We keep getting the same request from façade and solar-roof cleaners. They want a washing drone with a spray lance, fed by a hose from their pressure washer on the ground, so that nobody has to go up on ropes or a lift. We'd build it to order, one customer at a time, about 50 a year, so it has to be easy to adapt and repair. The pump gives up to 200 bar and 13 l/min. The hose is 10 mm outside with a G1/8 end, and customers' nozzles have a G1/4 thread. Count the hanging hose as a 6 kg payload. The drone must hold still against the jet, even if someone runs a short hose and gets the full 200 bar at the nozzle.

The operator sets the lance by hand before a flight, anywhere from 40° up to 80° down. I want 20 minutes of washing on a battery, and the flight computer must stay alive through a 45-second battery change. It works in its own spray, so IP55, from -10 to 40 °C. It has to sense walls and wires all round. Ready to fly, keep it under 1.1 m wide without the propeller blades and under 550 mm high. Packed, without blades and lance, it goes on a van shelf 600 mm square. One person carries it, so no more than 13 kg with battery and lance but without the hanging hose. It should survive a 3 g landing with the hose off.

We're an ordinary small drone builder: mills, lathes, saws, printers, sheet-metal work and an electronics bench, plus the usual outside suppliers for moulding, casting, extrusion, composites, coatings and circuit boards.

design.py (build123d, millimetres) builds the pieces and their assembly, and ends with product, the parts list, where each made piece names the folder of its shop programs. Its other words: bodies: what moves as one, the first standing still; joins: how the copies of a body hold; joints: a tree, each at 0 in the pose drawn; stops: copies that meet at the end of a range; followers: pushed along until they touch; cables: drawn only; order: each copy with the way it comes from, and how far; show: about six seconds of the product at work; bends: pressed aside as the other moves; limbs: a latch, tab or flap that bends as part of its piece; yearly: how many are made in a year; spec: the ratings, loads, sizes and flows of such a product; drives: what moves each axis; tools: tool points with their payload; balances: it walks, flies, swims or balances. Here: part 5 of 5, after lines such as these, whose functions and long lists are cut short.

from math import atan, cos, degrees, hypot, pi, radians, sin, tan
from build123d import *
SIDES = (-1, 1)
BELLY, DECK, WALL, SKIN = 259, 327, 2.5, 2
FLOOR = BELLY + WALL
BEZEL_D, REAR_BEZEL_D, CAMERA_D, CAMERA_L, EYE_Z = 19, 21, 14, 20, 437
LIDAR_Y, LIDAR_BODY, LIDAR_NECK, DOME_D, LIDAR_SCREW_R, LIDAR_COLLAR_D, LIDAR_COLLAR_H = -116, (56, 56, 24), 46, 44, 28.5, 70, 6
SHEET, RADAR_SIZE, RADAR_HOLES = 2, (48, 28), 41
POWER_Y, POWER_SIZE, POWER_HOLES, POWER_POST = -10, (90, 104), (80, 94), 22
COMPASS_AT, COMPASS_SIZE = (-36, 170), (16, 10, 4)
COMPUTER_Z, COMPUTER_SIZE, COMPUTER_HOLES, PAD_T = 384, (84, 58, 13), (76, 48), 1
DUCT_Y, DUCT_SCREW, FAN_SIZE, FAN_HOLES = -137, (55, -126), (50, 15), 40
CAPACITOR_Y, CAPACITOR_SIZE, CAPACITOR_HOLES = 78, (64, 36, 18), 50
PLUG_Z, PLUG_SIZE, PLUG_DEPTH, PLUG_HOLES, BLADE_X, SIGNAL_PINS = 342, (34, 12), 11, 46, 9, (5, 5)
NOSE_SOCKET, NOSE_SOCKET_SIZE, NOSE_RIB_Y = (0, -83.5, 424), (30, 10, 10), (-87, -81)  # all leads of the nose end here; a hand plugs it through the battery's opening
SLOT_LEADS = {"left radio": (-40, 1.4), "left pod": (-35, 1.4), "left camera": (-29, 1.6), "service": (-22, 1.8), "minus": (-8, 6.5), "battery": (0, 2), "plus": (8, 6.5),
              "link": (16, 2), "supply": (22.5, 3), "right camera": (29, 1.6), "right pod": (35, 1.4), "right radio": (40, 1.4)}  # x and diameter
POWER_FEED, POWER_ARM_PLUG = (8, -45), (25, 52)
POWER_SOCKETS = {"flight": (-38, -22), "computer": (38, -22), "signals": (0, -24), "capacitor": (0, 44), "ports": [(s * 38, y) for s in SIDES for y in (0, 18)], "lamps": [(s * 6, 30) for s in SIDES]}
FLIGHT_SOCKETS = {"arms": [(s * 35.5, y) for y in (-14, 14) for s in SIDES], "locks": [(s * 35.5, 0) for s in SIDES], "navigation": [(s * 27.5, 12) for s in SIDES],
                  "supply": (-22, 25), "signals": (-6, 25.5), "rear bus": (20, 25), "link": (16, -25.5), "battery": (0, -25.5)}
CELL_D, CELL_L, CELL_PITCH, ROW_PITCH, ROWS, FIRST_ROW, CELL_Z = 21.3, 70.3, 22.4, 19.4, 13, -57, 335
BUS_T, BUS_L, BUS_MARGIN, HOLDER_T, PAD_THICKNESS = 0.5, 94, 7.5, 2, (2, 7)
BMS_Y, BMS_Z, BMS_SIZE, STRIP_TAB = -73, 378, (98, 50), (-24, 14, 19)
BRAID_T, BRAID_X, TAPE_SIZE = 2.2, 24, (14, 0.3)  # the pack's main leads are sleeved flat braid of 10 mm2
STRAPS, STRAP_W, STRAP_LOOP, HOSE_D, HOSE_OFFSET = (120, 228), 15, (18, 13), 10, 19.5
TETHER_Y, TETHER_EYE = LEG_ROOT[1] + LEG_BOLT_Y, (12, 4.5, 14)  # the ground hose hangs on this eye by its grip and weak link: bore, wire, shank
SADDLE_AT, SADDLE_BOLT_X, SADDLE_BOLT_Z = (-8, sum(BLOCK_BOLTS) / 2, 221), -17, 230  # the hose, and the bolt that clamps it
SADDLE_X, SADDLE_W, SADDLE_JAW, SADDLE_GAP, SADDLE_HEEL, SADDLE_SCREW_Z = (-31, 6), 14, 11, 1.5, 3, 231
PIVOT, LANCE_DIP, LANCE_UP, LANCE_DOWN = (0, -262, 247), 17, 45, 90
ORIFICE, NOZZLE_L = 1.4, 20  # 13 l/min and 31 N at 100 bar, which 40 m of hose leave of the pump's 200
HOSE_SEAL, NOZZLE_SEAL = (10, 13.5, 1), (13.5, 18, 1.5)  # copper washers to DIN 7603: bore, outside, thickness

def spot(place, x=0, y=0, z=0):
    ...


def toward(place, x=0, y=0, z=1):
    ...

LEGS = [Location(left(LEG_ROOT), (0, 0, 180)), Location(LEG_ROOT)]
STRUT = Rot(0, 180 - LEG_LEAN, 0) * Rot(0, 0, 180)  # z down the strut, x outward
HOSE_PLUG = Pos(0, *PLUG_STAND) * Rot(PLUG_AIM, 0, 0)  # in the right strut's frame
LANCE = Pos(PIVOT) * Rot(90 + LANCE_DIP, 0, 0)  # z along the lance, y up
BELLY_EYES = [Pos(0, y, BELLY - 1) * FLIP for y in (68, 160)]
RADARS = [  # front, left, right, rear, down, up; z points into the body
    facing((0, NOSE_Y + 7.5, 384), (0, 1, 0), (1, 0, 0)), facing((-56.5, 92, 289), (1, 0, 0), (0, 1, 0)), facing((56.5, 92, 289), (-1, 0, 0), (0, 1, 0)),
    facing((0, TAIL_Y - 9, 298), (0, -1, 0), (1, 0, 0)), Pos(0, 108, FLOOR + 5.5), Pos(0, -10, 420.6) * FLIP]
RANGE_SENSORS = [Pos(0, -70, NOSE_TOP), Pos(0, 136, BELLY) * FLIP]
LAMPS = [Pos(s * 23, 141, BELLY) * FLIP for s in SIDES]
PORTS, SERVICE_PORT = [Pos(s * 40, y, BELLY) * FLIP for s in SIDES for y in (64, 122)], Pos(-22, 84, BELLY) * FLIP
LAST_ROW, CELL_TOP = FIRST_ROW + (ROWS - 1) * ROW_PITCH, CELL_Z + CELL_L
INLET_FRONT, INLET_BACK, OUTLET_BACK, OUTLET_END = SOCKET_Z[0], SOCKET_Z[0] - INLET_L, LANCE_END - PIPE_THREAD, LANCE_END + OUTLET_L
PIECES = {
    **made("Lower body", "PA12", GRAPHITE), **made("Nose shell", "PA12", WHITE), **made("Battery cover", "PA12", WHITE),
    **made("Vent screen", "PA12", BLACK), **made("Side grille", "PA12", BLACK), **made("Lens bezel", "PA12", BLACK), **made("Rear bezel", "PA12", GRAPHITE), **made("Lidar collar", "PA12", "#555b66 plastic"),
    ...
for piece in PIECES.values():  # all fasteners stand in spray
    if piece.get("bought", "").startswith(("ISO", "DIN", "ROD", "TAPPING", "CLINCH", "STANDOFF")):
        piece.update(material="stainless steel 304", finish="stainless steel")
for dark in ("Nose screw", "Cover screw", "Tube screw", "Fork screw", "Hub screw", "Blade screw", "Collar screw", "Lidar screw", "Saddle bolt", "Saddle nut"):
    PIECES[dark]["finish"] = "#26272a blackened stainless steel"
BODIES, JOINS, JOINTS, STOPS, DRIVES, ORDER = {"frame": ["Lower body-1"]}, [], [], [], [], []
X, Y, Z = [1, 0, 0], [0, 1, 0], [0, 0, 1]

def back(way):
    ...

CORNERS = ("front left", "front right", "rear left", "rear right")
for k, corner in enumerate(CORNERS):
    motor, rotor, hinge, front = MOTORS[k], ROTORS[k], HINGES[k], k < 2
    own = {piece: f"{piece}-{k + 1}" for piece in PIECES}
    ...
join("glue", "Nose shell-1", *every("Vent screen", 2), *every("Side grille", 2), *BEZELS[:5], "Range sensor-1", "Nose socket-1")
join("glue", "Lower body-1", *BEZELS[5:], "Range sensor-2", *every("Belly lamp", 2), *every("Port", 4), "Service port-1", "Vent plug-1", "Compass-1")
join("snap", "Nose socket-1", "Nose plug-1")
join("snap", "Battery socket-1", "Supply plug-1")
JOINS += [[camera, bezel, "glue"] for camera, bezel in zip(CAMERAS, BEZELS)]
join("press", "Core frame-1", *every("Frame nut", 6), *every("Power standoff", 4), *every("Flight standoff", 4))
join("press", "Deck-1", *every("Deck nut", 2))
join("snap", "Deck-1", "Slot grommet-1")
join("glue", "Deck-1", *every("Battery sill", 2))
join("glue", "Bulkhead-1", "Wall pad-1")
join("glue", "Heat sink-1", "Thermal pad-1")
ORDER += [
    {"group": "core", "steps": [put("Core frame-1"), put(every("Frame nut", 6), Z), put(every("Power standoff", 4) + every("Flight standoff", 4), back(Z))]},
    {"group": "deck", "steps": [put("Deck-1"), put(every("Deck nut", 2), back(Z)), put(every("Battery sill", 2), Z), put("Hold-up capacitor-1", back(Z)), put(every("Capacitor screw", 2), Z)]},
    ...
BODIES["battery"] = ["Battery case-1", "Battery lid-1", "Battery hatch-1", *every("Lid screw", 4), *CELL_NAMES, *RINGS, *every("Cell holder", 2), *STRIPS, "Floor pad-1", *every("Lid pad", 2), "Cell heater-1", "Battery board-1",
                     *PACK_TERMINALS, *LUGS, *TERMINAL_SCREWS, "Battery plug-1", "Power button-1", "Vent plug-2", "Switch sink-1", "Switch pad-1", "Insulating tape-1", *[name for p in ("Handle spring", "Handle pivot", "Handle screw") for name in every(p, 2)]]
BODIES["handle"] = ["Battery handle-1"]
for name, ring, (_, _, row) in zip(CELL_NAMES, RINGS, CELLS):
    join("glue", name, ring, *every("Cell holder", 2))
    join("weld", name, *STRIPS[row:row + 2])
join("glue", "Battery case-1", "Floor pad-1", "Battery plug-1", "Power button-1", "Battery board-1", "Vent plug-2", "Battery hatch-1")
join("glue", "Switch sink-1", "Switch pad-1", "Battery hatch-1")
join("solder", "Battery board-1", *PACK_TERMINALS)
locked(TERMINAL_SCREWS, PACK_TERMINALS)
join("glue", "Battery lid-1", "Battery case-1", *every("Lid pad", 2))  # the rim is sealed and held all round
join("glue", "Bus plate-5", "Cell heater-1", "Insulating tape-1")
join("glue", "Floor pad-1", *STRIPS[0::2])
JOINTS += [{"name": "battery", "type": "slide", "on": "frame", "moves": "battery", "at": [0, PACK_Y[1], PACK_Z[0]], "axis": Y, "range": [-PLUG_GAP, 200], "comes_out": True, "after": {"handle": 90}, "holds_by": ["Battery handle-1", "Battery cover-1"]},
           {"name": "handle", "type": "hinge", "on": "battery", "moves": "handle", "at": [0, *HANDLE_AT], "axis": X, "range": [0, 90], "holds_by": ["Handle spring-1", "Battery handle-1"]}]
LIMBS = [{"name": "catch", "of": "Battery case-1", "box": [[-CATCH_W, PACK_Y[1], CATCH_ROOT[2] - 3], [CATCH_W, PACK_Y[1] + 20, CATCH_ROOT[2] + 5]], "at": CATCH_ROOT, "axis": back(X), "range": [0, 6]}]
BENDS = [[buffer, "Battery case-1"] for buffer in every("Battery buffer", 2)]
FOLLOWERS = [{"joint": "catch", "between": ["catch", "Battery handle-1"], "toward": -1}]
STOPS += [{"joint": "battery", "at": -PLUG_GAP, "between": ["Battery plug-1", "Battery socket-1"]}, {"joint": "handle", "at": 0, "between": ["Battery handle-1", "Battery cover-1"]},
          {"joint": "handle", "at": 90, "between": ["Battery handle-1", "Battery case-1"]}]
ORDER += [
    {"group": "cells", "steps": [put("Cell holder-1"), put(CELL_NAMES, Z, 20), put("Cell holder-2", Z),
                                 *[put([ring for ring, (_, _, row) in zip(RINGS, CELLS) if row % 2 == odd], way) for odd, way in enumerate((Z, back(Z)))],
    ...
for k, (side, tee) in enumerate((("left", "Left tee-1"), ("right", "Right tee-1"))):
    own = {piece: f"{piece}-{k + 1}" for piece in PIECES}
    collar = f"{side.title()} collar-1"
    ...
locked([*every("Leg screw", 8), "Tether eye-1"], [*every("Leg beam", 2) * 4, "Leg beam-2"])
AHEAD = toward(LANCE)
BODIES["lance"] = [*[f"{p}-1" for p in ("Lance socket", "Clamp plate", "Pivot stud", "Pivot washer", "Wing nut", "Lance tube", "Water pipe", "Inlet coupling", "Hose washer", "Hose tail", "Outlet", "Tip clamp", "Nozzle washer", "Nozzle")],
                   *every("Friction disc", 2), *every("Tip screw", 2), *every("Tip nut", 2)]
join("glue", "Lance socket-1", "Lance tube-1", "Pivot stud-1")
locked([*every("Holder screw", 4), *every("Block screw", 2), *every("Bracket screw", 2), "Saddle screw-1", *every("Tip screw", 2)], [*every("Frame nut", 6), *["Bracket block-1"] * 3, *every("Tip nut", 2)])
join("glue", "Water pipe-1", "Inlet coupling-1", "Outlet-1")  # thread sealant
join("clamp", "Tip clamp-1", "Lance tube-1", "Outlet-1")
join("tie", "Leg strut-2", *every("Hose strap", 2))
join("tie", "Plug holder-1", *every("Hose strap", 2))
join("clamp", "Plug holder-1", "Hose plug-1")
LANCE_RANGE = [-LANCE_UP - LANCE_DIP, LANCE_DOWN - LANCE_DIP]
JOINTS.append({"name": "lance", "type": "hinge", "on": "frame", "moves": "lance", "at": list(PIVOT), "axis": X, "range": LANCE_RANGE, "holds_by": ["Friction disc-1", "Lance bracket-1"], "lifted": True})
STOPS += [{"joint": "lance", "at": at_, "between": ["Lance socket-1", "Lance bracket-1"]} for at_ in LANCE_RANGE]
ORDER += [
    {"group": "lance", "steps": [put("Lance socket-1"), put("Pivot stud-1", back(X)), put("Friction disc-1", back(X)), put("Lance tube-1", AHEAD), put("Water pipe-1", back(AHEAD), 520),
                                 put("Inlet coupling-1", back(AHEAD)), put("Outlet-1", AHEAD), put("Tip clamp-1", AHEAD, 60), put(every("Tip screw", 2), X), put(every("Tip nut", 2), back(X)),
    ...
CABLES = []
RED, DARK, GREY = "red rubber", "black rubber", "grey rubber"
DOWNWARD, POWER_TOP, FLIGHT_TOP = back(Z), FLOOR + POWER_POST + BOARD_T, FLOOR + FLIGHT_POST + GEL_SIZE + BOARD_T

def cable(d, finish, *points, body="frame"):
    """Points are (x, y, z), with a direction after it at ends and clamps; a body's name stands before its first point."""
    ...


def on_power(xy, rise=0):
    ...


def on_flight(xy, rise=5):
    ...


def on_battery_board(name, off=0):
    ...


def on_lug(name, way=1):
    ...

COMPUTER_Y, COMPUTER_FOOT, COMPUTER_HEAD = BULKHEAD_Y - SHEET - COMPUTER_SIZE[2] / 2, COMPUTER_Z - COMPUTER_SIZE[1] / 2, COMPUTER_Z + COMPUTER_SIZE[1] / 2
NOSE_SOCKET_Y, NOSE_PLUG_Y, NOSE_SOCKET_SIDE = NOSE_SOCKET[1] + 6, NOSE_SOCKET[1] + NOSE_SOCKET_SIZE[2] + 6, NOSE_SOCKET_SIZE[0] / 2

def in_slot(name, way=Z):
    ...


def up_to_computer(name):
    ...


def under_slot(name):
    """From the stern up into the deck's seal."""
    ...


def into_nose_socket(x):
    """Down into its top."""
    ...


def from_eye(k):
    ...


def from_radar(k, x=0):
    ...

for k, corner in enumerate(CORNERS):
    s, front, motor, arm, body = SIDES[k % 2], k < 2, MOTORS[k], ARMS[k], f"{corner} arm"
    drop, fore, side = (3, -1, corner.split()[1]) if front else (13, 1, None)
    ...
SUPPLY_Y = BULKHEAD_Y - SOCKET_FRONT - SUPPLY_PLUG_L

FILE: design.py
for s, side, pole, finish in zip(SIDES, ("left", "right"), ("minus", "plus"), (DARK, RED)):
    # The supply, with a bow that lets its plug come off
    x, d = SLOT_LEADS[pole]
    cable(d, finish, ((x, SUPPLY_Y, PLUG_Z), back(Y)), (x, -120, 337.5), in_slot(pole, [0, -0.15, -1]), (x, -122, 308), ((x, -106, 298), Y), (x, -90, 305), ((x, -73, 312), Y), (x, -58.5, 302), (on_power((x, POWER_FEED[1])), DOWNWARD))
    # Payload ports and lamps
    for port, socket in zip(PORTS[s + 1:s + 3], POWER_SOCKETS["ports"][s + 1:s + 3][::-1]):
        x, y = port.position.X, port.position.Y
        cable(3.5, DARK, (spot(port, z=-12), Z), (x, y - 6, 290), *([(s * 40, 90, 300), (s * 42, 50, 305)] if y > 100 else [(x, y - 22, 302)]), (socket[0], POWER_Y + socket[1] + 10, 304), (on_power(socket, 7), DOWNWARD))
    socket = POWER_SOCKETS["lamps"][s > 0]
    cable(2, GREY, (spot(LAMPS[s > 0], z=-12), Z), (s * 21, 131, 286), (s * 14, 100, 296), (s * 10, 50, 302), (socket[0], 26, 299), (on_power(socket, 5), DOWNWARD))
    # Cameras in the head and in the belly
    cable(1.6, GREY, from_eye(1 + (s > 0)), (s * 34, -146, 437.5), (s * 34, -96, 438), (s * 25, -80, 439), *into_nose_socket(s * 8))
    cable(1.6, GREY, from_eye(3 + (s > 0)), (s * 30, -70, 433), (s * 21, -76, 437), *into_nose_socket(s * 12))
    cable(1.6, GREY, (spot(BELLY_EYES[s > 0], z=-CAMERA_L - 0.5), Z), *([(3, 150, 292), (14, 100, 302)] if s > 0 else [(-3, 62, 294)]), (s * 18, 44, 312), (s * 27, -70, 313), *under_slot(f"{side} camera"))
# The nose's other leads, and the one lead from its plug to the computer. The cover's radar has a loop, and is plugged in before the cover goes on
cable(1.6, GREY, from_eye(0), (6, -147.3, 437), (24, -147, 440.5), (31, -138, 441.5), (31, -94, 442), (20, -78, 441.5), (11, NOSE_SOCKET_Y, 439), *into_nose_socket(4))
cable(2, GREY, (spot(RADARS[0], -8, -RADAR_SIZE[1] / 2, 1), Z), (-14, -163, 412), (-27, -154, 424), (-37, -138, 431), (-38, -98, 434), (-30, -82, 441), (-19, -78, 442), (-11, NOSE_SOCKET_Y, 439), *into_nose_socket(-4))
cable(1.6, GREY, (spot(RANGE_SENSORS[0], z=-10), DOWNWARD), ((0, NOSE_SOCKET_Y + 2, NOSE_SOCKET[2] + NOSE_SOCKET_SIZE[1] / 2), DOWNWARD))
cable(3, DARK, ((LIDAR_BODY[0] / 2, -122, 430), X), (39, -111, 429), (39, -92, 427), (30, -79.5, 424.5), ((NOSE_SOCKET_SIDE, NOSE_SOCKET_Y, NOSE_SOCKET[2]), back(X)))
cable(4, DARK, ((-NOSE_SOCKET_SIDE, NOSE_PLUG_Y, NOSE_SOCKET[2]), back(X)), (-29, -71, 423.5), (-35, -82, 424.5), (-35, -94, 423.5), ((-35, COMPUTER_Y - 1, COMPUTER_HEAD), DOWNWARD))
cable(2, GREY, (spot(RADARS[5], 0, RADAR_SIZE[1] / 2, 0.8), back(Y)), (9, -33, 420), (30, -31, 420), (42, -41, 420), (30, -51, 421), (9, -51, 422.5), ((0, NOSE_PLUG_Y + 6, NOSE_SOCKET[2]), back(Y)))
cable(1.8, RED, ((-FAN_SIZE[0] / 2, -146, 402), back(X)), (-38, -145, 405), (-44, -138, 407), (-50, -128, 402), (-53, -114, 397), ((-COMPUTER_SIZE[0] / 2, COMPUTER_Y, 394), X))
cable(1.8, GREY, (spot(SERVICE_PORT, z=-12), Z), (-21, 76, 292), (-22, 44, 308), (-22, -70, 309), *under_slot("service"))
# Supplies, and the flight board's links to power board, computer and battery
cable(3, RED, (on_power(POWER_SOCKETS["flight"], 7), Z), (-36, -43, 303), (-25, -80, 299), (on_flight(FLIGHT_SOCKETS["supply"], 7), DOWNWARD))
cable(2.6, GREY, (on_power(POWER_SOCKETS["signals"]), Z), (0, -42, 300), (0, -68, 296), (-4, -86, 293), (on_flight(FLIGHT_SOCKETS["signals"]), DOWNWARD))
cable(3, RED, (on_power(POWER_SOCKETS["computer"], 7), Z), (36, -43, 305), (26, -76, 308), *under_slot("supply"))
cable(3, RED, (on_power(POWER_SOCKETS["capacitor"], 7), Z), (0, 29, 306), (5, 10, 313), (11, -25, 317), (0, -40, 318), (-11, -25, 318), (-8, 20, 318),
      ((0, CAPACITOR_Y - CAPACITOR_SIZE[1] / 2, 316), Y))  # with a loop of 200
cable(2, GREY, (on_flight(FLIGHT_SOCKETS["link"]), Z), (16, -134, 304), *up_to_computer("link"))
cable(2, GREY, (on_flight(FLIGHT_SOCKETS["battery"]), Z), (0, -134, 304), in_slot("battery"), (0, -120, 338), ((0, SUPPLY_Y, PLUG_Z), Y))
# Radars, range sensor and compass, chained on the flight board's sensor bus
cable(3, GREY, (on_flight(FLIGHT_SOCKETS["rear bus"], 7), Z), (19, -83, 297), (18, -56, 302), (20, 30, 305), (16, 72, 292), (spot(RADARS[4], 8, -RADAR_SIZE[1] / 2, 2), Y))
for k, s in zip((1, 2), SIDES):
    cable(2, GREY, from_radar(4, s * 11), (s * 20, 101, 286), (from_radar(k)[0], [s, 0, 0]))
cable(2, GREY, from_radar(4), (0, 116, 290), (8, 146, 300), (from_radar(3, 8)[0], Y))
cable(1.6, GREY, from_radar(4, -5), (-4, 115, 281), (-2, 129, 281), (spot(RANGE_SENSORS[1], z=-10), DOWNWARD))
cable(1.6, GREY, from_radar(3, -11), (-19, 162, 294), (-30, 168, 284), ((*COMPASS_AT, FLOOR + COMPASS_SIZE[2]), DOWNWARD))
# Inside the battery; the braids and the taps' cable are flat
PLUG_TOP, OVER_CELLS, FLAT = PLUG_Z + PLUG_SIZE[1] / 2, CELL_TOP + BUS_T, BRAID_T / 2
cable(BRAID_T, DARK, ((STRIP_TAB[0], FIRST_ROW - STRIP_TAB[2] + 3, CELL_Z), Z), (-27, -77, 344), on_lug("cells minus", -1), body="battery")
cable(BRAID_T, RED, ((BRAID_X, LAST_ROW + 12, OVER_CELLS + FLAT), back(Y)), (BRAID_X, 150, 407.6), (BRAID_X, -40, 407.6), (BRAID_X, -66, 408.6), (25.5, -79, 408.4), on_lug("cells plus", -1), body="battery")
cable(BRAID_T, DARK, on_lug("pack minus"), (11.5, -81.5, 350.4), (2, -81, 349.6), ((-BLADE_X, -81, PLUG_TOP + FLAT), back(X)), body="battery")
cable(BRAID_T, RED, on_lug("pack plus"), (22, -84.4, 349.3), ((BLADE_X, -84.8, PLUG_TOP + FLAT), back(X)), body="battery")
cable(1, GREY, (on_battery_board("taps", 2.5), Z), (8, -75, 405.5), (10, -66, 407.5), (12, -20, 407), ((12, LAST_ROW - BUS_MARGIN + 2, OVER_CELLS + 0.5), Y), body="battery")  # the cells' taps and thermistor
cable(1.6, RED, (on_battery_board("heater", 2.5), Z), (-14, -75, 406), (-14, -66, 408.4), ((-14, -50, OVER_CELLS + 1.8), Y), body="battery")
cable(2, GREY, (on_battery_board("button", 2.5), Z), (-27, -75, 406), (-28, -64, 408.6), (-28, 40, 408.6), (-24, 176, 408.6), (-12, 191, 405), ((0, 194.5, 391), DOWNWARD), body="battery")
cable(1.6, GREY, (on_battery_board("link", 4.5), back(Y)), (-36, -84.5, 390), (-28, -84.5, 370), (-26.5, -84.5, 355), (-20, -84.5, 350.2), ((0, -84.5, PLUG_TOP + 0.8), X), body="battery")
# Pressure hose DN5, 200 bar: up the right leg, under the holder, and in a loop to the lance.
# The 40 m hose from the ground pump, which also shuts the water off, hangs on the tether eye, and its slack tail couples to the plug on the leg
HOSE_TAIL, LEG_HOSE, LEG_PLUG = INLET_BACK - HOSE_SEAL[2] - 14, LEGS[1] * STRUT * Pos(0, -HOSE_OFFSET, 0), LEGS[1] * STRUT * HOSE_PLUG
cable(HOSE_D, "#2f78c4 rubber", (spot(LEG_PLUG, z=-12), toward(LEG_PLUG, 0, 0, -1)), *[(spot(LEG_HOSE, z=STRAPS[0] + along), toward(LEG_HOSE, 0, 0, -1)) for along in (12, -6)],
      (94, 11.5, 178), (70, 4, 185), (50, -22, 195), (24, -60, 208), (0, -99, 219), *[(spot(Pos(SADDLE_AT), y=-s * SADDLE_W / 2), back(Y)) for s in SIDES],
      (3, -177, 225), (23, -216, 243), (41, -254, 269), (60, -270, 297), (68, -252, 320), (57, -220, 322), (36, -198, 307), (14, -192, 286), "lance", (spot(LANCE, z=HOSE_TAIL), AHEAD))

product = {
    "name": "Hose-fed washing drone with spray lance",
    "yearly": 50,
    "pieces": PIECES, "bodies": BODIES, "joins": JOINS, "joints": JOINTS, "stops": STOPS, "drives": DRIVES, "limbs": LIMBS, "followers": FOLLOWERS, "bends": BENDS, "order": ORDER, "cables": CABLES,
    "balances": True,
    "tools": [{"on": "Tether eye-1", "at": [0, TETHER_Y, BELLY - TETHER_EYE[0] - TETHER_EYE[1]], "payload_kg": 6}],
    "show": [{"move": {"lance": -LANCE_DIP, **{f"{corner} blade {j}": 90 for corner in CORNERS for j in (1, 2)}}, "seconds": 1.2},
             *[{"move": {"lance": lance, **{f"{corner} rotor": turns * 360 for corner in CORNERS}}, "seconds": 1.6, "steady": True} for lance, turns in ((LANCE_RANGE[0], 3), (8, 6), (-LANCE_DIP, 9))]],
    "spec": {"grams": 10840,
             "size": [980, None, 480], "volts": 48.2, "watts": 1900, "hot": {"Cell heater-1": 35},
             "ip": 55,
             "mates": [["Outlet-1", "G1/4"], ["Inlet coupling-1", "G1/8"]],
             "loads": [{"on": "Nozzle-1", "newtons": 62, "way": back(AHEAD)},  # on a short hose, with the pump's whole 200 bar at the nozzle
                       {"on": "Tether eye-1", "newtons": 59, "way": back(Z)}, {"on": "Saddle cap-1", "newtons": 45, "way": back(Z)}, {"in": "Water pipe-1", "bar": 200},
                       *[{"on": f"Motor base-{k + 1}", "newtons": 78, "way": Z} for k in range(4)]],
             "flows": [{"of": "water", "bar": 200, "in": spot(LANCE, z=INLET_BACK - 12), "out": spot(LANCE, z=OUTLET_END + NOZZLE_L - 2.5), "bore": ORIFICE - 0.1}]},
}
